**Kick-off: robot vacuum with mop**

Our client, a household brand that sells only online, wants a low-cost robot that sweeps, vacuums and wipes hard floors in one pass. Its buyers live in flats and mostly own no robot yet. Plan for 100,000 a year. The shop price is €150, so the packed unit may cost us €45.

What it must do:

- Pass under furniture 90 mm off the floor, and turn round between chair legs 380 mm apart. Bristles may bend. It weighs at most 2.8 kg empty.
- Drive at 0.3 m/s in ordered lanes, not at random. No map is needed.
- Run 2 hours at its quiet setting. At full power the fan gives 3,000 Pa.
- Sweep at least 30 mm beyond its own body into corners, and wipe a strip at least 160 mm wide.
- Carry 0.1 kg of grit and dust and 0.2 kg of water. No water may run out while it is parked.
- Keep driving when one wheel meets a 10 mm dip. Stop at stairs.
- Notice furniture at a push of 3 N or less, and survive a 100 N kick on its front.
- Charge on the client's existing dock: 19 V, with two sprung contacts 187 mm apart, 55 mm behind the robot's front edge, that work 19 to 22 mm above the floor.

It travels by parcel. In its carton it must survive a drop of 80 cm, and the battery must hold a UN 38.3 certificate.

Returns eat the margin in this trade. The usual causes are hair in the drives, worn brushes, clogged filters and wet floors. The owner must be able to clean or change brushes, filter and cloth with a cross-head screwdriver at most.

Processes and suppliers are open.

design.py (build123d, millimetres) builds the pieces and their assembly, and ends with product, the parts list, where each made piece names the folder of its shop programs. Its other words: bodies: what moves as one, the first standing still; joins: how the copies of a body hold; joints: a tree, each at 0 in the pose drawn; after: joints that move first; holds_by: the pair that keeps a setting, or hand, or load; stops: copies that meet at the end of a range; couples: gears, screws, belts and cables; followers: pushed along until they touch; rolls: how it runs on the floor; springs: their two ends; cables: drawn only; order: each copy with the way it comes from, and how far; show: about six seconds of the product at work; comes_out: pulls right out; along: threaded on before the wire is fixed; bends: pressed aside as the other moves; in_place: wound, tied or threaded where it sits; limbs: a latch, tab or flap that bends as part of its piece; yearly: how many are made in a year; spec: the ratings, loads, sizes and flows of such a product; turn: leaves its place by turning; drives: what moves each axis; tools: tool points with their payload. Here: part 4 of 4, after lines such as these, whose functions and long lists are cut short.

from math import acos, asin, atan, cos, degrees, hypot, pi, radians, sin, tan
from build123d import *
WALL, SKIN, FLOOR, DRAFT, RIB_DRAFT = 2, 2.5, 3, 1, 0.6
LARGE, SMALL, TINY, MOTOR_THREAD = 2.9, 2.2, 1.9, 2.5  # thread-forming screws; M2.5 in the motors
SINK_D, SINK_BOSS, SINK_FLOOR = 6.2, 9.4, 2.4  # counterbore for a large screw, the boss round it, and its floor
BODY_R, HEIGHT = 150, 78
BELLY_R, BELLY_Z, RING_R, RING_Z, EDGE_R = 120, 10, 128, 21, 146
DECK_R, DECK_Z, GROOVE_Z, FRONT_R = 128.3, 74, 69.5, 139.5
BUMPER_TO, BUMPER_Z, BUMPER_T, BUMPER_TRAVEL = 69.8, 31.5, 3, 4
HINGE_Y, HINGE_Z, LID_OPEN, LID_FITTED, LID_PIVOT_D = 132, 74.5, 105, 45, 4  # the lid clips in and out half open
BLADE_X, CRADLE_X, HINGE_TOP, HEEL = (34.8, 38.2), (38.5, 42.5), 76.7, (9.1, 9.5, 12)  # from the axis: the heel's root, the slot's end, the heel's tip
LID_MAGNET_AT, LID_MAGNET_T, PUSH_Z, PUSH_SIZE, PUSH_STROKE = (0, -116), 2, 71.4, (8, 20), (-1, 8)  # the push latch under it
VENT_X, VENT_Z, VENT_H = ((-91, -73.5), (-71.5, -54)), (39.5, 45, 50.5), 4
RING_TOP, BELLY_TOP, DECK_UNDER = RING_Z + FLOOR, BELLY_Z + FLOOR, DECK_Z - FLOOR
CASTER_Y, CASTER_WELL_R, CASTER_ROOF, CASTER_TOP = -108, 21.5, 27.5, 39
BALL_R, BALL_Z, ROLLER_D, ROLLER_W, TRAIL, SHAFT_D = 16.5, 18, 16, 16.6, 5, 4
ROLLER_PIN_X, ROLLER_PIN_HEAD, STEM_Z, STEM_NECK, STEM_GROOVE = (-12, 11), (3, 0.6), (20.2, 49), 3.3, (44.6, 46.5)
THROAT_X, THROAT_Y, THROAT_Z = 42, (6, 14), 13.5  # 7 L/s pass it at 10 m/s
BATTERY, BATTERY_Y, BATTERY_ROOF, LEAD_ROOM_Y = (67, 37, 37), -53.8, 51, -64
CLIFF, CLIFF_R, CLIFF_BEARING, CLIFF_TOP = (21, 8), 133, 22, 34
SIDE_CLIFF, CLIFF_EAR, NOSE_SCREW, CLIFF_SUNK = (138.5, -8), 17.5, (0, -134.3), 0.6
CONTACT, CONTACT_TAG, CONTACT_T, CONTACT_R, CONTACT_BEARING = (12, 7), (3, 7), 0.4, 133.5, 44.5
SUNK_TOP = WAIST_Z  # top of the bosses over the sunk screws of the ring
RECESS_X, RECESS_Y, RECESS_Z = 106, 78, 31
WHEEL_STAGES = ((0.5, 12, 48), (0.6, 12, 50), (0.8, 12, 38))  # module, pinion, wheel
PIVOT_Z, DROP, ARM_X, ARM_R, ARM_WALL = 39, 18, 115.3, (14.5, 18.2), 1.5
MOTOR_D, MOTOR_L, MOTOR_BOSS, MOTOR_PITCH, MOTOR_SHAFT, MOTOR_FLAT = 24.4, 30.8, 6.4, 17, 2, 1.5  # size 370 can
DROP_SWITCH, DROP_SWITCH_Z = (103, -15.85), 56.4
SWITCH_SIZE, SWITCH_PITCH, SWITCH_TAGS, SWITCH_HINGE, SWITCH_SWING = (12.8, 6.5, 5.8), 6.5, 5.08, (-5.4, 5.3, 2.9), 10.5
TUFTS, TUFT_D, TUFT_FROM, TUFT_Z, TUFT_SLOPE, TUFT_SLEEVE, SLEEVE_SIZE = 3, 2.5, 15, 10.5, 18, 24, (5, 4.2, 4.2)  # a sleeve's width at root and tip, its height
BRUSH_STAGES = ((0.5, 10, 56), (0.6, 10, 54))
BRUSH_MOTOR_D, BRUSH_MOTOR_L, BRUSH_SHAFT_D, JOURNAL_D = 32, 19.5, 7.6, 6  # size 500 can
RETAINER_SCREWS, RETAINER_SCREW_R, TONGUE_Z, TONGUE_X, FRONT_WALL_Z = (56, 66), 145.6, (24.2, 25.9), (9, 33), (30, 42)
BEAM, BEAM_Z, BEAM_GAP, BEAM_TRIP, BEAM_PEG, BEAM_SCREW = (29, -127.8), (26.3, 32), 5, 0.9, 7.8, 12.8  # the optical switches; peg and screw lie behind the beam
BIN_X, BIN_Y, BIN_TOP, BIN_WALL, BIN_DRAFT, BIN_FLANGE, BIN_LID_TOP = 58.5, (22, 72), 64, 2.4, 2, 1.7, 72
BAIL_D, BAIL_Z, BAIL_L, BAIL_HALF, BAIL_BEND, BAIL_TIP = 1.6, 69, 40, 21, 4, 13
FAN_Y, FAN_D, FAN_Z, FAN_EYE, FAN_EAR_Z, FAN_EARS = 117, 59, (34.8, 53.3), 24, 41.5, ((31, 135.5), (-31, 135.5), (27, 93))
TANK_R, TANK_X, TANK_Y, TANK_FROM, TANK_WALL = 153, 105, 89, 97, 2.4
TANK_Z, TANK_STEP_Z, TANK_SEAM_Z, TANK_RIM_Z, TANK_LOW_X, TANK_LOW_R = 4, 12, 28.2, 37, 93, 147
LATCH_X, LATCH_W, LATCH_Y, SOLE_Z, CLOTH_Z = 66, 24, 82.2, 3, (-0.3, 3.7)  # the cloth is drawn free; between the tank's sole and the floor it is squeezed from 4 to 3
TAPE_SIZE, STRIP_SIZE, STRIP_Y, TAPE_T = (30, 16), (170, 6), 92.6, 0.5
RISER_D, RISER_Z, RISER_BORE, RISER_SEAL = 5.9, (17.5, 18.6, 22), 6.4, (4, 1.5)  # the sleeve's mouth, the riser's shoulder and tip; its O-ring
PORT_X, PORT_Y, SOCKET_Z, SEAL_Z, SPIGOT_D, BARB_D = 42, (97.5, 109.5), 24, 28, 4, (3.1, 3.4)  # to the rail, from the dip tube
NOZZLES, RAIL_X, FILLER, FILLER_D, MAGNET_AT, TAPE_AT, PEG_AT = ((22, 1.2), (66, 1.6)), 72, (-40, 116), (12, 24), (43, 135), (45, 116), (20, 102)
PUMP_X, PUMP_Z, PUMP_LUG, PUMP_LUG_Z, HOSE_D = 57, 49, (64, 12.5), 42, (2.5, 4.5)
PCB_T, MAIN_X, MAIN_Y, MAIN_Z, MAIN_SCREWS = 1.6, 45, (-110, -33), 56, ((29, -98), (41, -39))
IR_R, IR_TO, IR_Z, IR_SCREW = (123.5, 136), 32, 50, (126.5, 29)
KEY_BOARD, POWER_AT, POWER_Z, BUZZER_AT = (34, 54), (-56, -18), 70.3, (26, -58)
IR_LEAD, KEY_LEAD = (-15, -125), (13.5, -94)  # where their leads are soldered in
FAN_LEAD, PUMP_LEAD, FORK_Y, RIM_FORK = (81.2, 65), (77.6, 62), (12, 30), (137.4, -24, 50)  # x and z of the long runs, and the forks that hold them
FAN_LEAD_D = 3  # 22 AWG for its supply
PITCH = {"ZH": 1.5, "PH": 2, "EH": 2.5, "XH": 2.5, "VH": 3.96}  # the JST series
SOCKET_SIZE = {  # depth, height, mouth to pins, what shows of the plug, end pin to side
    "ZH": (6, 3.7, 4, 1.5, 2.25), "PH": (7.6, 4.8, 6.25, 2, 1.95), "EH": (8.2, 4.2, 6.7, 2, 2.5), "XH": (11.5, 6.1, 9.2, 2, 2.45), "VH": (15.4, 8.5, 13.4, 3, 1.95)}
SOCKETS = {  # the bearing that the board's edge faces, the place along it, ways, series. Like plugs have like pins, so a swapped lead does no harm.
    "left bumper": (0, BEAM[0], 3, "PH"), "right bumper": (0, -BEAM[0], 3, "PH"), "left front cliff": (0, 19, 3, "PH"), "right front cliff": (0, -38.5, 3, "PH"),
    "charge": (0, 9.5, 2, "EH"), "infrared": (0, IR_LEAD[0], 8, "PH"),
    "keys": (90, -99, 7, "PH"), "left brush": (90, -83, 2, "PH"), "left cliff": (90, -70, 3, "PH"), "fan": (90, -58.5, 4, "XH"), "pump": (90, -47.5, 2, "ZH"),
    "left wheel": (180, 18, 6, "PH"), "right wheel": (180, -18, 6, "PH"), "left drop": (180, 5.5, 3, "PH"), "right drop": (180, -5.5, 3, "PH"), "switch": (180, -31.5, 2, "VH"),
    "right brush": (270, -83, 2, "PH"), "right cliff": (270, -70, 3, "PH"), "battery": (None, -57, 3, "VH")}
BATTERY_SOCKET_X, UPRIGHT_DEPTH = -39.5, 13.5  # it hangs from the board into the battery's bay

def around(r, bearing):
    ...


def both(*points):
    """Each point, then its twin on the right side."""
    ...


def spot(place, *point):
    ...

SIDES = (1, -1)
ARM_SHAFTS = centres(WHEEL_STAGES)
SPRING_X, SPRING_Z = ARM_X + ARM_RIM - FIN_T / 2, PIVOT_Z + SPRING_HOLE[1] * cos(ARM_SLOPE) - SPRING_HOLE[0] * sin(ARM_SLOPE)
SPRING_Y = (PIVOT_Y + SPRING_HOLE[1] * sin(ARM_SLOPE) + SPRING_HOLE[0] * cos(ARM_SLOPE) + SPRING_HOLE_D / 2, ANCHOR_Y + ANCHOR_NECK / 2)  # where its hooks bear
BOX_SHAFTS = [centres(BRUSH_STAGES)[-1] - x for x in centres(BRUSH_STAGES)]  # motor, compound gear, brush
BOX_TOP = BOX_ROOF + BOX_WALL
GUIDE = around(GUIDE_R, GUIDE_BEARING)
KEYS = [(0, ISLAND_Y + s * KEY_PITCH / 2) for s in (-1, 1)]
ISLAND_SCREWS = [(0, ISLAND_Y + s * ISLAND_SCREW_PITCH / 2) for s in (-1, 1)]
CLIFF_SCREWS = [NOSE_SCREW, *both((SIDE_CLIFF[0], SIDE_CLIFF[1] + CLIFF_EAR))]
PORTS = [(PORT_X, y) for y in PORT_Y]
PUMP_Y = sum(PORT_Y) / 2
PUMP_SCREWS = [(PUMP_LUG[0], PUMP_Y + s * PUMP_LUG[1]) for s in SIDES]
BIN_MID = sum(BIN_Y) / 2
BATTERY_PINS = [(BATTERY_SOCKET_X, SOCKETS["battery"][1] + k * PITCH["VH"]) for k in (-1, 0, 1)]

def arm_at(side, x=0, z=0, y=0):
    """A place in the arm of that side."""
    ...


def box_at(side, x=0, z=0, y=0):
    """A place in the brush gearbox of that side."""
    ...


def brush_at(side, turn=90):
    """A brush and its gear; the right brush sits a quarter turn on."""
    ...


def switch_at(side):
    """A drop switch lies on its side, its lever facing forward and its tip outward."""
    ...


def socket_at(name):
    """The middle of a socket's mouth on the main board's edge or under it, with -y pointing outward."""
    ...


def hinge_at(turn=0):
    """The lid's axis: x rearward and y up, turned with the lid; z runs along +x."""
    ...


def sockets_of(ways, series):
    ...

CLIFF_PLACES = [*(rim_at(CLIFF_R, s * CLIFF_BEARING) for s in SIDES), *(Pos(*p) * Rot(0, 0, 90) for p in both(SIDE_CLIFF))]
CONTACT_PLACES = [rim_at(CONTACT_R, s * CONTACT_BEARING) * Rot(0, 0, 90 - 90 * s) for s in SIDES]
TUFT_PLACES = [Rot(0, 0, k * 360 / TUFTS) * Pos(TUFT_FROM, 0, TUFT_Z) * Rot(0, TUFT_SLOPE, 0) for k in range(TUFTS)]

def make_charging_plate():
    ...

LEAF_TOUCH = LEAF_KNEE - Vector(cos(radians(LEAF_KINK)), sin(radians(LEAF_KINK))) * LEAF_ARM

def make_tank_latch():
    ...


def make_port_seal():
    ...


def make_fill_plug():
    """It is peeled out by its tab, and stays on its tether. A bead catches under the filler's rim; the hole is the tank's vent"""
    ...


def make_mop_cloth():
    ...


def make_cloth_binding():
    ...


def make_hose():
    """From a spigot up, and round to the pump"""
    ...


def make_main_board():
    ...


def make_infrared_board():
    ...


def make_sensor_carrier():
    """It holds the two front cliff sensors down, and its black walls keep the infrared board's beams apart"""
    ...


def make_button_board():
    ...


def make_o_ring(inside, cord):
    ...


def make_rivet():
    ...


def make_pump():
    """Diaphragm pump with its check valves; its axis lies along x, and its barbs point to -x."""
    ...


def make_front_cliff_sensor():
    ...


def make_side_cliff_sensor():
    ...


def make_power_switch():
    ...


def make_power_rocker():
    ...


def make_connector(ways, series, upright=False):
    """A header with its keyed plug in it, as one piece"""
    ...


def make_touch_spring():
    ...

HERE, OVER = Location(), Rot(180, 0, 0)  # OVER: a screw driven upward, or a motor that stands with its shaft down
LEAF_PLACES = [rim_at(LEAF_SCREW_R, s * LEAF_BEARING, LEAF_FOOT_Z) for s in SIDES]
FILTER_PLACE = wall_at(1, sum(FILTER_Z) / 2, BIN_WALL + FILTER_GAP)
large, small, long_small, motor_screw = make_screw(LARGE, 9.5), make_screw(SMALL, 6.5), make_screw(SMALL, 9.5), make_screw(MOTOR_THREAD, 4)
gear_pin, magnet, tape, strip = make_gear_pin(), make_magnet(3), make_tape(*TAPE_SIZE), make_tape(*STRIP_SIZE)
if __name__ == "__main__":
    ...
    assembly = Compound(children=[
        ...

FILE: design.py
        Pos(*PORTS[0], RISER_Z[1] + RISER_SEAL[1] / 2) * make_o_ring(*RISER_SEAL),  # Riser seal-1
        *[Pos(s * LATCH_X, 0) * make_tank_latch() for s in SIDES],  # Tank latch
        *[Pos(*p) * make_port_seal() for p in PORTS],  # Port seal
        Pos(*FILLER) * make_fill_plug(),  # Fill plug-1
        *[Pos(*p, RECESS_Z - 3.05) * magnet for p in both(MAGNET_AT)],  # Tank magnet
        *[Pos(*p, RECESS_Z + 0.05) * magnet for p in both(MAGNET_AT)],  # Chassis magnet
        HERE * make_mop_cloth(),  # Mop cloth-1
        HERE * make_cloth_binding(),  # Cloth binding-1
        *[Pos(*p, SOLE_Z) * tape for p in both(TAPE_AT)],  # Loop patch
        *[Pos(*p, SOLE_Z + TAPE_T) * tape for p in both(TAPE_AT)],  # Hook patch
        Pos(0, STRIP_Y, SOLE_Z) * strip,  # Loop strip-1
        Pos(0, STRIP_Y, SOLE_Z + TAPE_T) * strip,  # Hook strip-1
        Pos(PUMP_X, PUMP_Y, PUMP_Z) * make_pump(),  # Pump-1
        *[Pos(*p, PUMP_LUG_Z + WALL) * small for p in PUMP_SCREWS],  # Pump screw
        *[Pos(*p) * make_hose() for p in PORTS],  # Hose
        *[place * make_front_cliff_sensor() for place in CLIFF_PLACES[:2]],  # Front cliff sensor
        HERE * make_sensor_carrier(),  # Sensor carrier-1
        *[place * make_side_cliff_sensor() for place in CLIFF_PLACES[2:]],  # Side cliff sensor
        *[Pos(*p, SUNK_TOP - SINK_FLOOR + 0.1) * OVER * large for p in CLIFF_SCREWS],  # Cliff sensor screw
        *[place * Pos(0, 0, RING_Z - CONTACT_T) * make_charging_plate() for place in CONTACT_PLACES],  # Charging plate
        *[place * Pos(0, 0, RING_TOP) * make_rivet() for place in CONTACT_PLACES],  # Plate rivet
        Pos(0, 0, MAIN_Z) * make_main_board(),  # Main board-1
        *[Pos(*p, MAIN_Z + PCB_T) * large for p in both(*MAIN_SCREWS)],  # Main board screw
        *[socket_at(name) * make_connector(2, "PH") for name in sockets_of(2, "PH")],  # Two-way connector
        *[socket_at(name) * make_connector(3, "PH") for name in sockets_of(3, "PH")],  # Three-way connector
        *[socket_at(name) * make_connector(6, "PH") for name in sockets_of(6, "PH")],  # Six-way connector
        socket_at("fan") * make_connector(4, "XH"),  # Fan connector-1
        socket_at("pump") * make_connector(2, "ZH"),  # Pump connector-1
        socket_at("charge") * make_connector(2, "EH"),  # Charge connector-1
        socket_at("keys") * make_connector(7, "PH"),  # Keys connector-1
        socket_at("infrared") * make_connector(8, "PH"),  # Infrared connector-1
        socket_at("switch") * make_connector(2, "VH"),  # Switch connector-1
        socket_at("battery") * make_connector(3, "VH", True),  # Battery connector-1
        Pos(0, 0, IR_Z) * Rot(0, 180, 0) * make_infrared_board(),  # Infrared board-1
        *[Pos(*p, IR_Z) * small for p in both(around(*IR_SCREW))],  # Infrared board screw
        Pos(0, 0, DECK_UNDER) * Rot(0, 180, 0) * make_button_board(),  # Button board-1
        *[Pos(*p, DECK_UNDER - PCB_T) * OVER * small for p in ISLAND_SCREWS],  # Button board screw
        *[Pos(*p, DECK_UNDER) * make_touch_spring() for p in KEYS],  # Touch spring
        Pos(*POWER_AT, POWER_Z) * make_power_switch(),  # Power switch-1
        Pos(*POWER_AT, POWER_Z) * make_power_rocker(),  # Power rocker-1
    ])


# ---------------------------------------------------------------- product
HANDS = ((1, "left", 1), (2, "right", -1))  # copy number, name, side
UP, DOWN = [0, 0, 1], [0, 0, -1]
BLACK, SATIN, GREY, WHITE, BLUE = "#1e1e1f plastic", "#2a2a2a plastic", "#4a4a4c plastic", "#ecebe4 plastic", "clear #3f7fd0 plastic"


def made(material, finish, *names):
    return {name: {"folder": name.lower().replace(" ", "_"), "material": material, "finish": finish} for name in names}


def stock(size, *names):
    return {name: {"bought": size} for name in names}


def unit(title, *parts):
    """A bought unit: name, material, finish, grams and any other words for each of its parts."""
    return {name: {"bought": title, "material": material, "finish": finish, "grams": grams, **dict(*more)} for name, material, finish, grams, *more in parts}


def copies(name, count):
    return [f"{name}-{k + 1}" for k in range(count)]


def on_side(n, *names):
    """The copies on the left (1) or right (2); a name with a count has so many on each side."""
    return [f"{name}-{n + 2 * k}" for name, count in (x if isinstance(x, tuple) else (x, 1) for x in names) for k in range(count)]


def way(place, *direction):
    return [round(v, 5) for v in (place * Pos(*direction)).position - place.position]


def between(a, b):
    return [list(map(pick, a, b)) for pick in (min, max)]


def hinge(name, on, place, axis, **more):
    return {"name": name, "type": "hinge", "on": on, "moves": name, "at": spot(place, 0, 0, 0), "axis": axis, **more}


def gears(follows, drive, stage, follower, driver):
    return {"follows": follows, "drive": drive, "ratio": -stage[2] / stage[1], "between": [follower, driver]}


def put(names, source=UP, travel=70):
    return {"put": [names] if isinstance(names, str) else names, "from": source, "travel": travel}


def group(name, first, *steps):
    return {"group": name, "steps": [{"put": [first] if isinstance(first, str) else first}, *steps]}


def lead(d, colour, start, corners, socket, pin=0, side=1, body="frame"):
    """A cable from a terminal, round corners of 3.1 diameters' radius, to its plug on the main board."""
    (_, high, _, plug, _), pitch = SOCKET_SIZE[SOCKETS[socket][3]], PITCH[SOCKETS[socket][3]]
    ends = [spot(socket_at(socket), pin * pitch, -plug - out, high / 2) for out in (4.5 * d, 0)]
    points = [Vector(start), *(Vector(side * x, y, z) for x, y, z in corners), *map(Vector, ends)]
    ways = [(b - a).normalized() for a, b in zip(points, points[1:])]
    through = [(points[0], ways[0])]
    for point, before, after in zip(points[1:], ways, ways[1:]):
        reach = 3.1 * d * tan(radians(before.get_angle(after)) / 2)
        through += [(point - before * reach, before), (point + after * reach, after)] if reach > 0.3 else [(point, after)]
    return {"d": d, "finish": f"{colour} plastic",
            "through": [["frame" if k else body, [round(v, 2) for v in p], [round(v, 3) for v in w]] for k, (p, w) in enumerate([*through, (points[-1], ways[-1])])]}


def wheel_module(n, hand, s):
    out, back, case = [s, 0, 0], [-s, 0, 0], f"{hand.title()} wheel case-1"
    one = lambda *names: on_side(n, *names)
    return [group(f"{hand} wheel", one("Wheel hub"), {"put": one("Tyre"), "in_place": "poured"}),
            group(f"{hand} axle", one("Axle gear"), put(one("Wheel axle"), out, 35)),
            group(f"{hand} wheel module", case, put(f"Axle bush-{n}", back, 10), put(f"Axle bush-{n + 2}", out, 20), put(one(("Wheel gear pin", 2)), out, 20),
                  put(one("Wheel motor", "Wheel motor shaft", "Wheel encoder"), back, 45), put(one(("Wheel motor screw", 2)), out, 20), put(one("Wheel pinion"), out, 15),
                  put(one("First gear"), out, 20), put(f"@{hand} axle", out, 40), put(one("Second gear"), out, 20), put(f"@{hand} wheel", back, 25),
                  put(one("Wheel case lid"), out, 15), put(one(("Wheel case screw", 3)), out, 15)),
            group(f"{hand} wheel cover", f"{hand.title()} wheel cover-1", put(one("Microswitch", "Switch lever"), DOWN, 40), put(one("Switch screw"), DOWN, 45))]


def brush_module(n, hand):
    one = lambda *names: on_side(n, *names)
    return [group(f"{hand} brush motor", one("Brush motor", "Brush motor shaft"), put(one("Brush pinion"), DOWN, 10)),
            group(f"{hand} brush case", one("Brush case"), put(f"@{hand} brush motor", UP, 15), put(one(("Brush motor screw", 2)), DOWN, 20)),
            group(f"{hand} brush drive", one("Brush cover"), put(one("Brush gear pin"), UP, 20), put(one("Brush output gear"), UP, 35), put(one("Brush compound gear"), UP, 20),
                  put(f"@{hand} brush case", UP, 20), put(one(("Brush cover screw", 2)), DOWN, 15)),
            group(f"{hand} brush", one("Brush hub"), *(put(f"Bristle tuft-{n + 2 * k}", way(brush_at(3 - 2 * n) * place, 1, 0, 0), 15) for k, place in enumerate(TUFT_PLACES)))]


MOTOR_HOLES = {"threads": [{"male": False, "d": MOTOR_THREAD, "pitch": 0.45, "from": [0, s * MOTOR_PITCH / 2, 0], "to": [0, s * MOTOR_PITCH / 2, -4]} for s in SIDES]}
SOFT = {"flexible": True}
SWITCH_CORES = ((1, -SWITCH_TAGS, "black"), (-1, 0, "yellow"))  # common and make contact
FRONT_CLIFF_WAYS = [(45.5, -112.6, 29), (40, -113, 42), (19, -114, 42)], [(45.5, -112.6, 29), (42, -112, 42)]
RIBBON = ("red", "black", "white", "yellow", "green", "blue", "orange", "grey")
CONNECTORS = [*copies("Two-way connector", 2), *copies("Three-way connector", 8), *copies("Six-way connector", 2), "Fan connector-1", "Pump connector-1",
              "Charge connector-1", "Keys connector-1", "Infrared connector-1", "Switch connector-1", "Battery connector-1"]

product = {
    "name": "Robot vacuum and mop",
    "yearly": 100000,
    "pieces": {
        **made("ABS", BLACK, "Chassis", "Inlet duct", "Fan duct", "Fan grille", "Outlet duct", "Left wheel case", "Right wheel case", "Wheel case lid", "Wheel hub",
               "Brush case", "Brush cover", "Sensor carrier"),
        **made("PC-ABS", BLACK, "Battery hatch", "Mouth frame", "Left wheel cover", "Right wheel cover"),
        **made("PC-ABS", SATIN, "Upper shell", "Side panel", "Rear panel", "Bumper", "Bumper retainer"),
        **made("PC", "glossy #262628 plastic", "Lid"),
        **made("PC", "glossy #070708 plastic", "Infrared window"),
        **made("PC", "glossy #151516 plastic", "Button island"),
        **made("PC", "clear #7cc4f0 plastic", "Light guide"),
        **made("ABS", BLUE, "Tank base", "Tank top", "Water rail"),
        **made("ABS", GREY, "Tank latch", "Filter frame"),
        **made("PC", "clear #9a9a9e plastic", "Dust bin", "Bin lid"),
        **made("acetal (POM)", WHITE, "Wheel pinion", "Second gear", "Brush pinion", "Brush output gear"),
        **made("PA6", "#e4dcc0 plastic", "First gear", "Axle gear", "Brush compound gear"),
        **made("acetal (POM)", BLACK, "Caster swivel", "Brush hub"),
        **made("PA6", GREY, "Caster roller"),
        **made("TPE", "#3c3c3e rubber", "Tyre", "Scraper"),
        **made("silicone", "#d8dade rubber", "Fill plug"), **made("rubber EPDM", "black rubber", "Port seal"),
        **made("foam", "#303030 foam", "Inlet gasket", "Outlet gasket", "Bin gasket", "Filter gasket", "Fan gasket", "Exhaust foam", "Battery pad"),
        **made("felt", "white felt", "Felt washer"),
        **made("fabric", "#a4a6aa fabric", "Mop cloth"),
        **made("cold-heading steel C10C", "zinc steel", "Wheel axle", "Caster stem", "Roller pin"),
        **made("spring steel", "steel", "Suspension spring"), **made("stainless spring steel 301", "stainless steel", "Bin bail"),
        **made("brass C260", "nickel", "Charging plate"),
        **made("FR4", "green", "Main board", "Infrared board", "Button board"),
        **{name: piece | SOFT for name, piece in (made("stainless spring steel 301", "stainless steel", "Left bumper leaf", "Right bumper leaf")
                                                  | made("PET", "clear", "Inlet flap")).items()},
        **{name: piece | {"finish": "blackened steel"} for name, piece in (stock("TAPPING 2.9x9.5", "Shell screw", "Hatch screw", "Wheel cover screw", "Cliff sensor screw")
                                                                           | stock("TAPPING 2.2x6.5", "Bumper screw") | stock("TAPPING 2.2x9.5", "Brush screw")).items()},
        **stock("TAPPING 2.9x9.5", "Brush case screw", "Main board screw"),
        **stock("TAPPING 2.2x6.5", "Panel screw", "Leaf screw", "Wheel case screw", "Brush cover screw", "Inlet duct screw", "Fan duct screw", "Outlet duct screw",
                "Blower screw", "Pump screw", "Bumper sensor screw", "Infrared board screw", "Button board screw"),
        **stock("TAPPING 2.2x9.5", "Anchor screw"), **stock("TAPPING 1.9x9.5", "Switch screw"),
        **stock("ISO7045 M2.5x4", "Wheel motor screw", "Brush motor screw"),  # they come with a locking patch on the thread
        **stock("ISO2338 2x14", "Wheel gear pin", "Brush gear pin"), **stock("ISO7089 M2.5", "Anchor washer"), **stock("ISO7089 M3", "Blower washer"),
        **stock("RIVET 2x3.4", "Plate rivet"), **stock("MAGNET 6x3", "Tank magnet", "Chassis magnet"), **stock("MAGNET 6x2", "Lid magnet"), **stock("ORING 4x1.5", "Riser seal"),
        **unit("push-push latch 8 x 21, lift 8, for a magnet", ("Push latch", "acetal (POM)", "black plastic", 1), ("Latch plunger", "acetal (POM)", "black plastic", 0.7)),
        **unit("sintered bronze bush 4 x 8 x 4", ("Axle bush", "sintered bronze SINT-A50, oil-soaked", "bronze, brass-coloured", 1)),
        **unit("rubber grommet for an 8 mm hole, 8 x 5, 1.5 mm panel", ("Blower grommet", "rubber", "black rubber", 0.5, SOFT)),
        **unit("DC motor 370, 12 V 4 W, 6000 rpm, with Hall encoder", ("Wheel motor", "steel", "zinc steel", 54, MOTOR_HOLES), ("Wheel motor shaft", "steel", "steel", 3),
               ("Wheel encoder", "FR4", "green", 3)),
        **unit("DC motor 500, 12 V 1.2 W, 5600 rpm", ("Brush motor", "steel", "zinc steel", 45, MOTOR_HOLES), ("Brush motor shaft", "steel", "steel", 0.6)),
        **unit("brushless blower motor 14.4 V 22 W, 3000 Pa, ball bearings, with driver and tachometer", ("Blower", "PBT", BLACK, 100), ("Impeller", "PA66", WHITE, 30)),
        **unit("diaphragm water pump 5 V 0.6 W, with check valves", ("Pump", "PP", WHITE, 16)),
        **unit("lithium-ion pack 14.4 V 2000 mAh, 4 x 18650, with protection board and thermistor", ("Battery", "steel", "#2458b0 plastic", 190)),
        **unit("infrared cliff sensor 3.3 V, with flange", ("Front cliff sensor", "PC", "#101012 plastic", 3.5)),
        **unit("infrared cliff sensor 3.3 V", ("Side cliff sensor", "PC", "#101012 plastic", 4)),
        **unit("slotted optical switch 3.3 V, gap 5, with lead", ("Bumper sensor", "PC", "black plastic", 1)),
        **unit("snap-action switch 12.8 x 6.5 x 5.8 with hinge lever, 1 A 30 V DC", ("Microswitch", "pbt", "black plastic", 0.5),
               ("Switch lever", "stainless steel", "stainless steel", 0.1)),
        **unit("rectangular rocker switch 15 x 10.5, cut-out 13.5 x 8.5, 1-pole, 6 A at 24 V DC", ("Power switch", "pa66", "black plastic", 1.4),
               ("Power rocker", "pa66", "red plastic", 0.5)),
        **unit("touch-key spring 8 x 6", ("Touch spring", "steel", "nickel", 0.2)),
        **unit("nylon bristle tuft 2.5 x 55, filaments 0.2", ("Bristle tuft", "nylon", "#222426 plastic", 0.3, SOFT)),
        **unit("nylon filter mesh 104 x 26", ("Filter mesh", "nylon", "white fabric", 0.4)),
        **unit("pleated filter element E10, 104 x 26 x 9", ("Pleated filter", "paper", "white paper", 7)),
        **unit("silicone hose 2.5 x 4.5", ("Hose", "silicone", "#d8dade rubber", 0.35, SOFT)),
        **unit("woven binding tape, folded", ("Cloth binding", "fabric", "#c8cacc fabric", 2, SOFT)),
        **unit("hook-and-loop patch 30 x 16", ("Hook patch", "nylon", "white fabric", 0.2), ("Loop patch", "nylon", "white fabric", 0.2)),
        **unit("hook-and-loop strip 170 x 6", ("Hook strip", "nylon", "white fabric", 0.4), ("Loop strip", "nylon", "white fabric", 0.4)),
        **{name: piece for name, ways in (("Two-way connector", 2), ("Three-way connector", 3), ("Six-way connector", 6), ("Keys connector", 7), ("Infrared connector", 8))
           for name, piece in unit(f"JST PH side-entry header and plug, {ways}-way, 2 A", (name, "PA66", WHITE, 0.1 * ways)).items()},
        **unit("JST ZH side-entry header and plug, 2-way, 1 A", ("Pump connector", "PA66", WHITE, 0.15)),
        **unit("JST EH side-entry header and plug, 2-way, 3 A", ("Charge connector", "PA66", WHITE, 0.3)),
        **unit("JST XH side-entry header and plug, 4-way, 3 A", ("Fan connector", "PA66", WHITE, 0.8)),
        **unit("JST VH side-entry header and plug, 2-way, 10 A", ("Switch connector", "PA66", WHITE, 1.4)),

        **unit("JST VH top-entry header and plug, 3-way, 10 A", ("Battery connector", "PA66", WHITE, 2)),
    },
    "bodies": {
        "frame": ["Chassis-1"],
        **{name: parts for n, hand, _ in HANDS for name, parts in {
            f"{hand} arm": [f"{hand.title()} wheel case-1", *on_side(n, "Wheel case lid", ("Wheel case screw", 3), "Wheel motor", "Wheel encoder",
                                                                      ("Wheel motor screw", 2), ("Wheel gear pin", 2), ("Axle bush", 2))],
            f"{hand} wheel": on_side(n, "Wheel axle", "Axle gear", "Wheel hub", "Tyre"),
            f"{hand} second gear": on_side(n, "Second gear"),
            f"{hand} first gear": on_side(n, "First gear"),
            f"{hand} wheel rotor": on_side(n, "Wheel motor shaft", "Wheel pinion"),
            f"{hand} brush": on_side(n, "Brush output gear", "Brush hub", ("Bristle tuft", TUFTS), "Brush screw"),
            f"{hand} brush gear": on_side(n, "Brush compound gear"),
            f"{hand} brush rotor": on_side(n, "Brush motor shaft", "Brush pinion"),
            f"{hand} drop lever": on_side(n, "Switch lever")}.items()},
        "caster": ["Caster swivel-1", "Caster stem-1", "Roller pin-1"],
        "roller": ["Caster roller-1"],
        "fan": ["Impeller-1"],
        "bumper": ["Bumper-1", "Infrared window-1", "Bumper retainer-1", *copies("Bumper screw", 4)],
        "lid": ["Lid-1", "Lid magnet-1"],
        "plunger": ["Latch plunger-1"],
        "bin": ["Dust bin-1", "Inlet flap-1", "Bin gasket-1", "Bin lid-1", "Filter gasket-1", "Filter frame-1", "Filter mesh-1", "Pleated filter-1"],
        "bail": ["Bin bail-1"],
        "rocker": ["Power rocker-1"],
    },
    "joins": [
        *(join for n, hand, _ in HANDS for join in (
            *([part, f"{hand.title()} wheel case-1", "press"] for part in on_side(n, ("Wheel gear pin", 2), ("Axle bush", 2))),
            *([*on_side(n, a, b), "press"] for a, b in (("Wheel pinion", "Wheel motor shaft"), ("Wheel axle", "Axle gear"), ("Wheel axle", "Wheel hub"),
                                                        ("Brush pinion", "Brush motor shaft"), ("Brush gear pin", "Brush cover"))),
            [*on_side(n, "Tyre", "Wheel hub"), "overmould"],
            *([tuft, f"Brush hub-{n}", "press"] for tuft in on_side(n, ("Bristle tuft", TUFTS))),
            [f"Light guide-{n}", "Button island-1", "glue"], [f"Touch spring-{n}", "Button board-1", "solder"],
            [f"Tank latch-{n}", "Tank base-1", "weld"], [f"Tank latch-{n}", "Chassis-1", "snap"], [f"Port seal-{n}", "Tank top-1", "glue"],
            [f"Tank magnet-{n}", "Tank top-1", "glue"], [f"Chassis magnet-{n}", "Chassis-1", "glue"], [*on_side(n, "Tank magnet", "Chassis magnet"), "magnet"],
            [f"Hook patch-{n}", "Tank base-1", "glue"], [f"Loop patch-{n}", "Mop cloth-1", "sew"], [f"Hose-{n}", "Chassis-1", "press"], [f"Hose-{n}", "Pump-1", "press"])),
        ["Caster stem-1", "Caster swivel-1", "press"], ["Roller pin-1", "Caster swivel-1", "press"],
        ["Lid magnet-1", "Lid-1", "glue"], ["Push latch-1", "Upper shell-1", "snap"], ["Filter gasket-1", "Dust bin-1", "glue"],
        ["Infrared window-1", "Bumper-1", "glue"], ["Power switch-1", "Upper shell-1", "snap"], ["Battery pad-1", "Chassis-1", "glue"], ["Mouth frame-1", "Chassis-1", "snap"],
        ["Inlet gasket-1", "Inlet duct-1", "glue"], ["Outlet gasket-1", "Fan grille-1", "glue"], ["Fan grille-1", "Fan duct-1", "weld"], ["Fan gasket-1", "Blower-1", "glue"],
        ["Exhaust foam-1", "Outlet duct-1", "glue"],
        ["Inlet flap-1", "Dust bin-1", "glue"], ["Bin gasket-1", "Dust bin-1", "glue"], ["Bin lid-1", "Dust bin-1", "snap"], ["Filter mesh-1", "Filter frame-1", "glue"],
        ["Water rail-1", "Tank base-1", "weld"], ["Tank top-1", "Tank base-1", "weld"], ["Fill plug-1", "Tank top-1", "press"],
        ["Cloth binding-1", "Mop cloth-1", "sew"], ["Loop strip-1", "Mop cloth-1", "sew"], ["Hook strip-1", "Tank base-1", "glue"],
        *([name, "Main board-1", "solder"] for name in CONNECTORS),
    ],
    "joints": [
        *(joint for n, hand, s in HANDS for joint in (
            hinge(f"{hand} arm", "frame", arm_at(s), [-1, 0, 0], range=[0, DROP], holds_by="load", lifted=True),
            *(hinge(f"{hand} {name}", f"{hand} arm", arm_at(s, x), [1, 0, 0]) for name, x in zip(("wheel rotor", "first gear", "second gear", "wheel"), ARM_SHAFTS)),
            *(hinge(f"{hand} {name}", "frame", box_at(s, x), [0, 0, -s]) for name, x in zip(("brush rotor", "brush gear", "brush"), BOX_SHAFTS)))),
        hinge("caster", "frame", Pos(0, CASTER_Y, CASTER_ROOF), UP),
        hinge("roller", "caster", Pos(0, CASTER_Y + TRAIL, ROLLER_D / 2), [1, 0, 0]),
        hinge("fan", "frame", Pos(0, FAN_Y, FAN_Z[0]), DOWN),
        # A glancing hit also turns the bumper, up to 1.5 degrees about the far guide, and cuts the near beam first
        {"name": "bumper", "type": "slide", "on": "frame", "moves": "bumper", "at": [0, GUIDE[1], TONGUE_Z[0]], "axis": [0, 1, 0], "range": [0, BUMPER_TRAVEL]},
        # The lid is pressed 1 past shut to work its push latch; open, it leans back on its heels
        hinge("lid", "frame", hinge_at(), [-1, 0, 0], range=[0, LID_OPEN], holds_by="hand"),
        {"name": "plunger", "type": "slide", "on": "frame", "moves": "plunger", "at": [*LID_MAGNET_AT, PUSH_Z], "axis": UP, "range": list(PUSH_STROKE), "after": {"lid": LID_OPEN}},
        hinge("bail", "bin", Pos(0, BIN_MID, BAIL_Z), [0, -1, 0], slack=True, after={"lid": LID_OPEN}),
        {"name": "bin", "type": "slide", "on": "frame", "moves": "bin", "at": [0, BIN_MID, BIN_TOP], "axis": UP, "range": [0, 70], "comes_out": True, "holds_by": "hand",
         "after": {"lid": LID_OPEN}},
        *(hinge(f"{hand} drop lever", "frame", switch_at(s) * Pos(SWITCH_HINGE), way(switch_at(s), 0, 0, -1), range=[0, SWITCH_SWING]) for _, hand, s in HANDS),
        hinge("rocker", "frame", Pos(*POWER_AT, POWER_Z + 0.75), [0, 1, 0], range=[0, 22], after={"lid": LID_OPEN}),
    ],
    "stops": [
        *({"joint": f"{hand} arm", "at": end, "between": [f"{hand.title()} wheel case-1", other]}
          for _, hand, _ in HANDS for end, other in ((0, f"{hand.title()} wheel cover-1"), (DROP, "Chassis-1"))),
        *({"joint": "bumper", "at": end, "between": ["Bumper retainer-1", "Chassis-1"]} for end in (0, BUMPER_TRAVEL)),
        {"joint": "lid", "at": 0, "between": ["Lid magnet-1", "Latch plunger-1"]}, {"joint": "lid", "at": LID_OPEN, "between": ["Lid-1", "Upper shell-1"]},
    ],
    "couples": [couple for n, hand, _ in HANDS for couple in (
        gears(f"{hand} second gear", f"{hand} wheel", WHEEL_STAGES[2], *on_side(n, "Second gear", "Axle gear")),
        gears(f"{hand} first gear", f"{hand} second gear", WHEEL_STAGES[1], *on_side(n, "First gear", "Second gear")),
        gears(f"{hand} wheel rotor", f"{hand} first gear", WHEEL_STAGES[0], *on_side(n, "Wheel pinion", "First gear")),
        gears(f"{hand} brush gear", f"{hand} brush", BRUSH_STAGES[1], *on_side(n, "Brush compound gear", "Brush output gear")),
        gears(f"{hand} brush rotor", f"{hand} brush gear", BRUSH_STAGES[0], *on_side(n, "Brush pinion", "Brush compound gear")))],
    "followers": [{"joint": f"{hand} drop lever", "between": [f"Switch lever-{n}", f"{hand.title()} wheel case-1"], "toward": -1} for n, hand, _ in HANDS],
    "limbs": [limb for _, hand, s in HANDS for limb in (
        {"name": f"{hand} hinge jaw", "of": "Upper shell-1", "box": between((s * (CRADLE_X[0] - 0.3), HINGE_Y - 4, GROOVE_Z + 0.2), (s * (CRADLE_X[1] + 0.3), HINGE_Y - 1.3, HEIGHT)),
         "at": [s * sum(CRADLE_X) / 2, HINGE_Y - 2.8, GROOVE_Z + 0.2], "axis": [1, 0, 0], "range": [0, 5]},
        {"name": f"{'rear' if s > 0 else 'front'} caster finger", "of": "Chassis-1", "box": between((-2, CASTER_Y + s, CASTER_TOP + 0.2), (2, CASTER_Y + 5 * s, STEM_Z[1])),
         "at": [0, CASTER_Y + 2.7 * s, CASTER_TOP + 0.2], "axis": [-s, 0, 0], "range": [0, 4]})],
    "bends": [[tuft, f"Tyre-{n}"] for n, _, _ in HANDS for tuft in on_side(n, ("Bristle tuft", TUFTS))],  # a dropped wheel brushes the bristles aside
    "springs": [spring for n, hand, s in HANDS for spring in (
        {"copy": f"Suspension spring-{n}", "from": ["frame", [s * SPRING_X, SPRING_Y[1], SPRING_Z]], "to": [f"{hand} arm", [s * SPRING_X, SPRING_Y[0], SPRING_Z]]},
        {"copy": f"{hand.title()} bumper leaf-1", "from": ["frame", spot(LEAF_PLACES[n - 1], 0, 0, 0)], "to": ["bumper", spot(LEAF_PLACES[n - 1], s * LEAF_TOUCH.X, LEAF_TOUCH.Y, -3)]})],
    "rolls": {"along": [0, -1, 0], "wheels": [["left wheel", "Tyre-1"], ["right wheel", "Tyre-2"], ["roller", "Caster roller-1"]]},
    "drives": [
        *({"joint": f"{hand} wheel", "by": on_side(n, "Wheel motor", "Wheel motor shaft"), "rated": 0.16, "peak": 0.45, "speed": 540} for n, hand, _ in HANDS),  # 52.8 : 1, 0.3 m/s
        *({"joint": f"{hand} brush", "by": on_side(n, "Brush motor", "Brush motor shaft"), "rated": 0.03, "peak": 0.12, "speed": 960} for n, hand, _ in HANDS),  # 30.2 : 1, 160 rpm
        {"joint": "fan", "by": ["Blower-1", "Impeller-1"], "rated": 0.007, "peak": 0.012, "speed": 120000},  # 20,000 rpm
    ],
    "tools": [{"on": "Dust bin-1", "at": [0, BIN_MID, BELLY_TOP + 10], "payload_kg": 0.1}, {"on": "Tank base-1", "at": [0, 118, 18], "payload_kg": 0.2}],  # dust, water
    # Rails: PACK 14.4 V (16.8 full), 0.8 A at the quiet level, 2.5 A at full suction and 4 A peak, from the battery through a 5 A fuse and the rocker switch. DOCK 19 V 0.6 A from
    # the charging plates, through a resettable fuse and a diode, to a BQ24650 that charges by itself (16.8 V, 0.5 A, trickle for a flat pack, thermistor). +5V 1 A from the
    # step-down converter, which PACK or DOCK feeds and which shuts down under 11.4 V; +3V3 0.4 A from its regulator.
    # On PACK: each wheel motor on a DRV8871 limited to 0.9 A (six-core lead, with its encoder on +3V3); each brush motor (0.1 A, 0.5 stalled) on a MOSFET with a shunt, by which
    # the controller stops a tangled brush; the blower (1.5 A, 2.6 peak; four-core lead with speed input and tachometer) on its own driver, behind a 3 A fuse. On +5V: the pump
    # (0.12 A) on a MOSFET. On a pulsed branch of +3V3, each to an input of its own: four cliff and two bumper sensors (three-core leads). On +3V3: two drop switches, the
    # infrared board and the keys. The rocker switch cuts every drive; a wheel that has dropped and runs light stops them.
    "cables": [
        *(cable for n, hand, s in HANDS for cable in (
            lead(2.8, "black", spot(arm_at(s), 9.2, 0, -MOTOR_L - 7.5), [(18, -24, 37.8)], f"{hand} wheel", side=s, body=f"{hand} arm"),
            *(lead(1, colour, spot(switch_at(s), tag, -5, 2.9), [(DROP_SWITCH[0] + tag, -6 - 0.7 * t, 59.3), (SOCKETS["left drop"][1] - s + t, -6 - 0.7 * t, 59.3)],
                   f"{hand} drop", (1 - t * s) / 2, s) for t, tag, colour in SWITCH_CORES),
            lead(1.5, "grey", (s * BEAM[0], BEAM[1] + BEAM_PEG + 1.2, BEAM_Z[1]), [], f"{hand} bumper"),
            lead(2, "grey", spot(CLIFF_PLACES[n + 1], -6, 0, CLIFF_TOP), [(SIDE_CLIFF[0], -14, 50), (134.5, -50, 50), (118, -64, 54), (84, -66, 60)], f"{hand} cliff", side=s),
            lead(1.5, "grey", spot(CLIFF_PLACES[n - 1], 0, CLIFF[1] / 2 - 0.15, 29), FRONT_CLIFF_WAYS[n - 1], f"{hand} front cliff", side=s),
            lead(1.3, "red" if s > 0 else "black", spot(CONTACT_PLACES[n - 1], 6.2, 0, RING_Z + 6.6),
                 [(98, -90.9, 41), (70, -103, 42), (53, -106, 42), (51, -109, 53), (33, -122.4, 53), (s * SOCKETS["charge"][1] + PITCH["EH"] / 2, -122.4, 53)], "charge", s / 2, s),
            *(lead(1.2, colour, spot(box_at(s, BOX_SHAFTS[0]), 0, t * s * BRUSH_MOTOR_D / 3, BOX_TOP + BRUSH_MOTOR_L + 1.9), [], f"{hand} brush", -t * s / 2)
              for t, colour in ((1, "red"), (-1, "black"))))),
        *(lead(1.7, colour, (-BATTERY[0] / 2, y, 43), [(BATTERY_SOCKET_X, y, 43), (BATTERY_SOCKET_X, y, z), (*BATTERY_PINS[k + 1], z)], "battery", k)
          for k, colour in ((-1, "red"), (0, "white"), (1, "black")) for y, z in [(-39.9 - 1.9 * k, 16.7 + 1.9 * k)]),  # their loops let the pack come out before it is unplugged
        *(lead(1.7, "red", (x, POWER_AT[1], POWER_Z - 16.5), [(x, POWER_AT[1], z), (SOCKETS["switch"][1] - k * PITCH["VH"], -19, z)], "switch", k)
          for x, z, k in ((POWER_AT[0], 24, -0.5), (POWER_AT[0] + 5, 27.3, 0.5))),  # these and the keys' ribbon let the top be lifted and unplugged
        lead(FAN_LEAD_D, "black", (FAN_D / 2 + 3, FAN_Y, FAN_Z[0] + 5.5), [(49, FAN_Y, 40.3), (51, 116, 61.5), *((FAN_LEAD[0], y, FAN_LEAD[1]) for y in (82, SOCKETS["fan"][1]))], "fan"),
        *(lead(1.1, colour, (PUMP_X + 32, y, PUMP_Z), [(94, y, PUMP_Z), (94, y, z), (PUMP_LEAD[0], y, z), (PUMP_LEAD[0], SOCKETS["pump"][1] + k * PITCH["ZH"], z)], "pump", k)
          for y, z, k, colour in ((PUMP_Y + 3.5, PUMP_LEAD[1], -0.5, "red"), (PUMP_Y - 3.5, PUMP_LEAD[1] - 1.4, 0.5, "blue"))),
        *(lead(1, colour, (x, IR_LEAD[1], IR_Z), [(x, IR_LEAD[1], 60)], "infrared", k - 3.5) for k, colour in enumerate(RIBBON) for x in [IR_LEAD[0] + (k - 3.5) * PITCH["PH"]]),
        *(lead(0.9, colour, (KEY_LEAD[0], y, DECK_UNDER - PCB_T), [(KEY_LEAD[0], y, 66.1), *((70, SOCKETS["keys"][1] + (k - 3) * PITCH["PH"], z) for z in (66.1, 60))], "keys", k - 3)
          for k, colour in enumerate(RIBBON[:6]) for y in [KEY_LEAD[1] + (k - 2.5) * PITCH["PH"]]),  # the seventh way is blank
    ],
    "order": [
        {"put": ["Chassis-1"]},
        put(copies("Charging plate", 2), DOWN, 30), put(copies("Plate rivet", 2), DOWN, 30), put(copies("Chassis magnet", 2), DOWN, 40), put("Battery pad-1", DOWN, 60),
        group("caster", "Caster swivel-1", put("Caster roller-1", DOWN, 25), put("Roller pin-1", [1, 0, 0], 35), put("Caster stem-1", UP, 15)), put("@caster", DOWN, 55),
        put("Bumper retainer-1"), put(["Left bumper leaf-1", "Right bumper leaf-1"]), put(copies("Leaf screw", 2)),
        put(copies("Bumper sensor", 2)), put(copies("Bumper sensor screw", 2)),
        put([*copies("Front cliff sensor", 2), *copies("Side cliff sensor", 2)]), put("Sensor carrier-1"), put(copies("Cliff sensor screw", 3), DOWN, 30),
        put(copies("Felt washer", 2)),
        # A spring hangs slack on its fin until the cover is screwed down; with the wheel dropped, it is then drawn 2.6 mm onto its anchor through the cover's window.
        *(step for n, hand, s in HANDS for step in (*brush_module(n, hand), put(f"@{hand} brush drive"), *wheel_module(n, hand, s), put(f"@{hand} wheel module"),
                                                    put(f"Suspension spring-{n}"), put(f"@{hand} wheel cover"), put(on_side(n, ("Wheel cover screw", 3)), DOWN, 30),
                                                    put(f"Anchor washer-{n}"), put(f"Anchor screw-{n}"))),
        put(copies("Brush case screw", 4)),
        group("inlet", "Inlet duct-1", put("Inlet gasket-1", [0, 1, 0], 10)), put("@inlet"), put(copies("Inlet duct screw", 2)),
        group("blower", ["Blower-1", "Impeller-1"], put(copies("Blower grommet", 3), UP, 20), put("Fan gasket-1", UP, 10)), put("@blower"),
        put(copies("Blower washer", 3)), put(copies("Blower screw", 3)),
        group("outlet", "Outlet duct-1", put("Exhaust foam-1", DOWN, 25)), put("@outlet"), put(copies("Outlet duct screw", 2)),
        group("fan duct", "Fan duct-1", put("Fan grille-1", [0, -1, 0], 10), put("Outlet gasket-1", [0, -1, 0], 10)), put("@fan duct"), put(copies("Fan duct screw", 2)),
        group("pump", "Pump-1", put(copies("Hose", 2), [-1, 0, 0], 10)), put("@pump"), put(copies("Pump screw", 2)),
        group("main board", "Main board-1", put(CONNECTORS[:-1], UP, 10), put(CONNECTORS[-1], DOWN, 10)), put("@main board"), put(copies("Main board screw", 4)),
        put("Infrared board-1"), put(copies("Infrared board screw", 2)),
        group("bumper", "Bumper-1", put("Infrared window-1", [0, 1, 0], 100)), put("@bumper"), put(copies("Bumper screw", 4), DOWN, 30),
        group("button board", "Button board-1", put(copies("Touch spring", 2), UP, 10)), group("island", "Button island-1", put(copies("Light guide", 2), DOWN, 10)),
        group("top", "Upper shell-1", put([*copies("Side panel", 2)], DOWN, 60), put("Rear panel-1", DOWN, 60), put(copies("Panel screw", 8), DOWN, 60), put("@island", UP, 10),
              put("@button board", DOWN, 70), put(copies("Button board screw", 2), DOWN, 70), put(["Push latch-1", "Latch plunger-1"], UP, 30),
              put(["Power switch-1", "Power rocker-1"], UP, 25)),
        put("@top"), put(copies("Shell screw", 8), DOWN, 70),
        put("Battery-1", DOWN, 55), put("Battery hatch-1", DOWN, 15), put(copies("Hatch screw", 2), DOWN, 25),
        group("mouth", "Mouth frame-1", put("Scraper-1", UP, 20)), put("@mouth", DOWN, 20),
        put("@left brush", DOWN, 15), put("@right brush", DOWN, 15), put(copies("Brush screw", 2), DOWN, 20),
        group("filter", "Filter frame-1", put("Filter mesh-1", way(FILTER_PLACE, 0, 0, -1), 15), put("Pleated filter-1", way(FILTER_PLACE, 0, 0, -1), 15)),
        group("bin", "Dust bin-1", *({"put": [name], "path": [[0, y, 0], [0, 0, 40]]} for name, y in (("Inlet flap-1", 4), ("Filter gasket-1", -4))),
              put("@filter", way(FILTER_PLACE, 0, 1, 0), 40), put("Bin gasket-1", UP, 10), put("Bin lid-1", UP, 20), {"put": ["Bin bail-1"], "in_place": "opened"}), put("@bin"),
        group("lid", "Lid-1", put("Lid magnet-1", DOWN, 10)), put("@lid", UP, 25) | {"turn": {"at": [0, HINGE_Y, HINGE_Z], "axis": [-1, 0, 0], "angle": LID_FITTED}},
        group("tank", "Tank base-1", put(copies("Tank latch", 2), DOWN, 35), put("Water rail-1", UP, 30), put("Riser seal-1", UP, 10), put("Tank top-1", UP, 30),
              put([*copies("Tank magnet", 2), *copies("Port seal", 2), "Fill plug-1"], UP, 15),
              put([*copies("Hook patch", 2), "Hook strip-1"], DOWN, 10)), put("@tank", DOWN, 40),
        group("cloth", "Mop cloth-1", put("Cloth binding-1", UP, 10), put([*copies("Loop patch", 2), "Loop strip-1"], UP, 10)), put("@cloth", DOWN, 10),
    ],
    "show": [
        {"move": {"roll": 260, "left brush": 900, "right brush": 900, "fan": 3600}, "seconds": 2.2, "steady": True, "light": True},
        {"move": {"bumper": BUMPER_TRAVEL, "roll": 264, "left brush": 1020, "right brush": 1020, "fan": 4100}, "seconds": 0.3, "steady": True},
        {"move": {"bumper": 0, "roll": 160, "caster": 180, "left brush": 1440, "right brush": 1440, "fan": 5760}, "seconds": 1},
        {"move": {"lid": 2, "plunger": PUSH_STROKE[1]}, "seconds": 0.2},
        {"move": {"lid": LID_OPEN}, "seconds": 0.7},
        {"move": {"bail": 90}, "seconds": 0.3},
        {"move": {"bin": 65}, "seconds": 0.6},
        {"move": {"bin": 0, "bail": 0}, "seconds": 0.5},
        {"move": {"lid": 2}, "seconds": 0.5},
        {"move": {"lid": 0, "plunger": 0}, "seconds": 0.2},
    ],
    "spec": {"grams": 2450, "size": [None, None, HEIGHT], "volts": 14.4, "watts": 13, "run_hours": 2,
             "loads": [{"joint": "bumper", "newtons": 100}],  # a kick
             "flows": [{"of": "air", "bar": 0.03, "in": [0, sum(THROAT_Y) / 2, THROAT_Z], "out": [-80, 124, VENT_Z[1]]},
                       {"of": "water", "bar": 0.1, "in": [*PORTS[1], TANK_Z + TANK_WALL + 2], "out": [NOZZLES[1][0], PORT_Y[0], TANK_Z]}]},
}
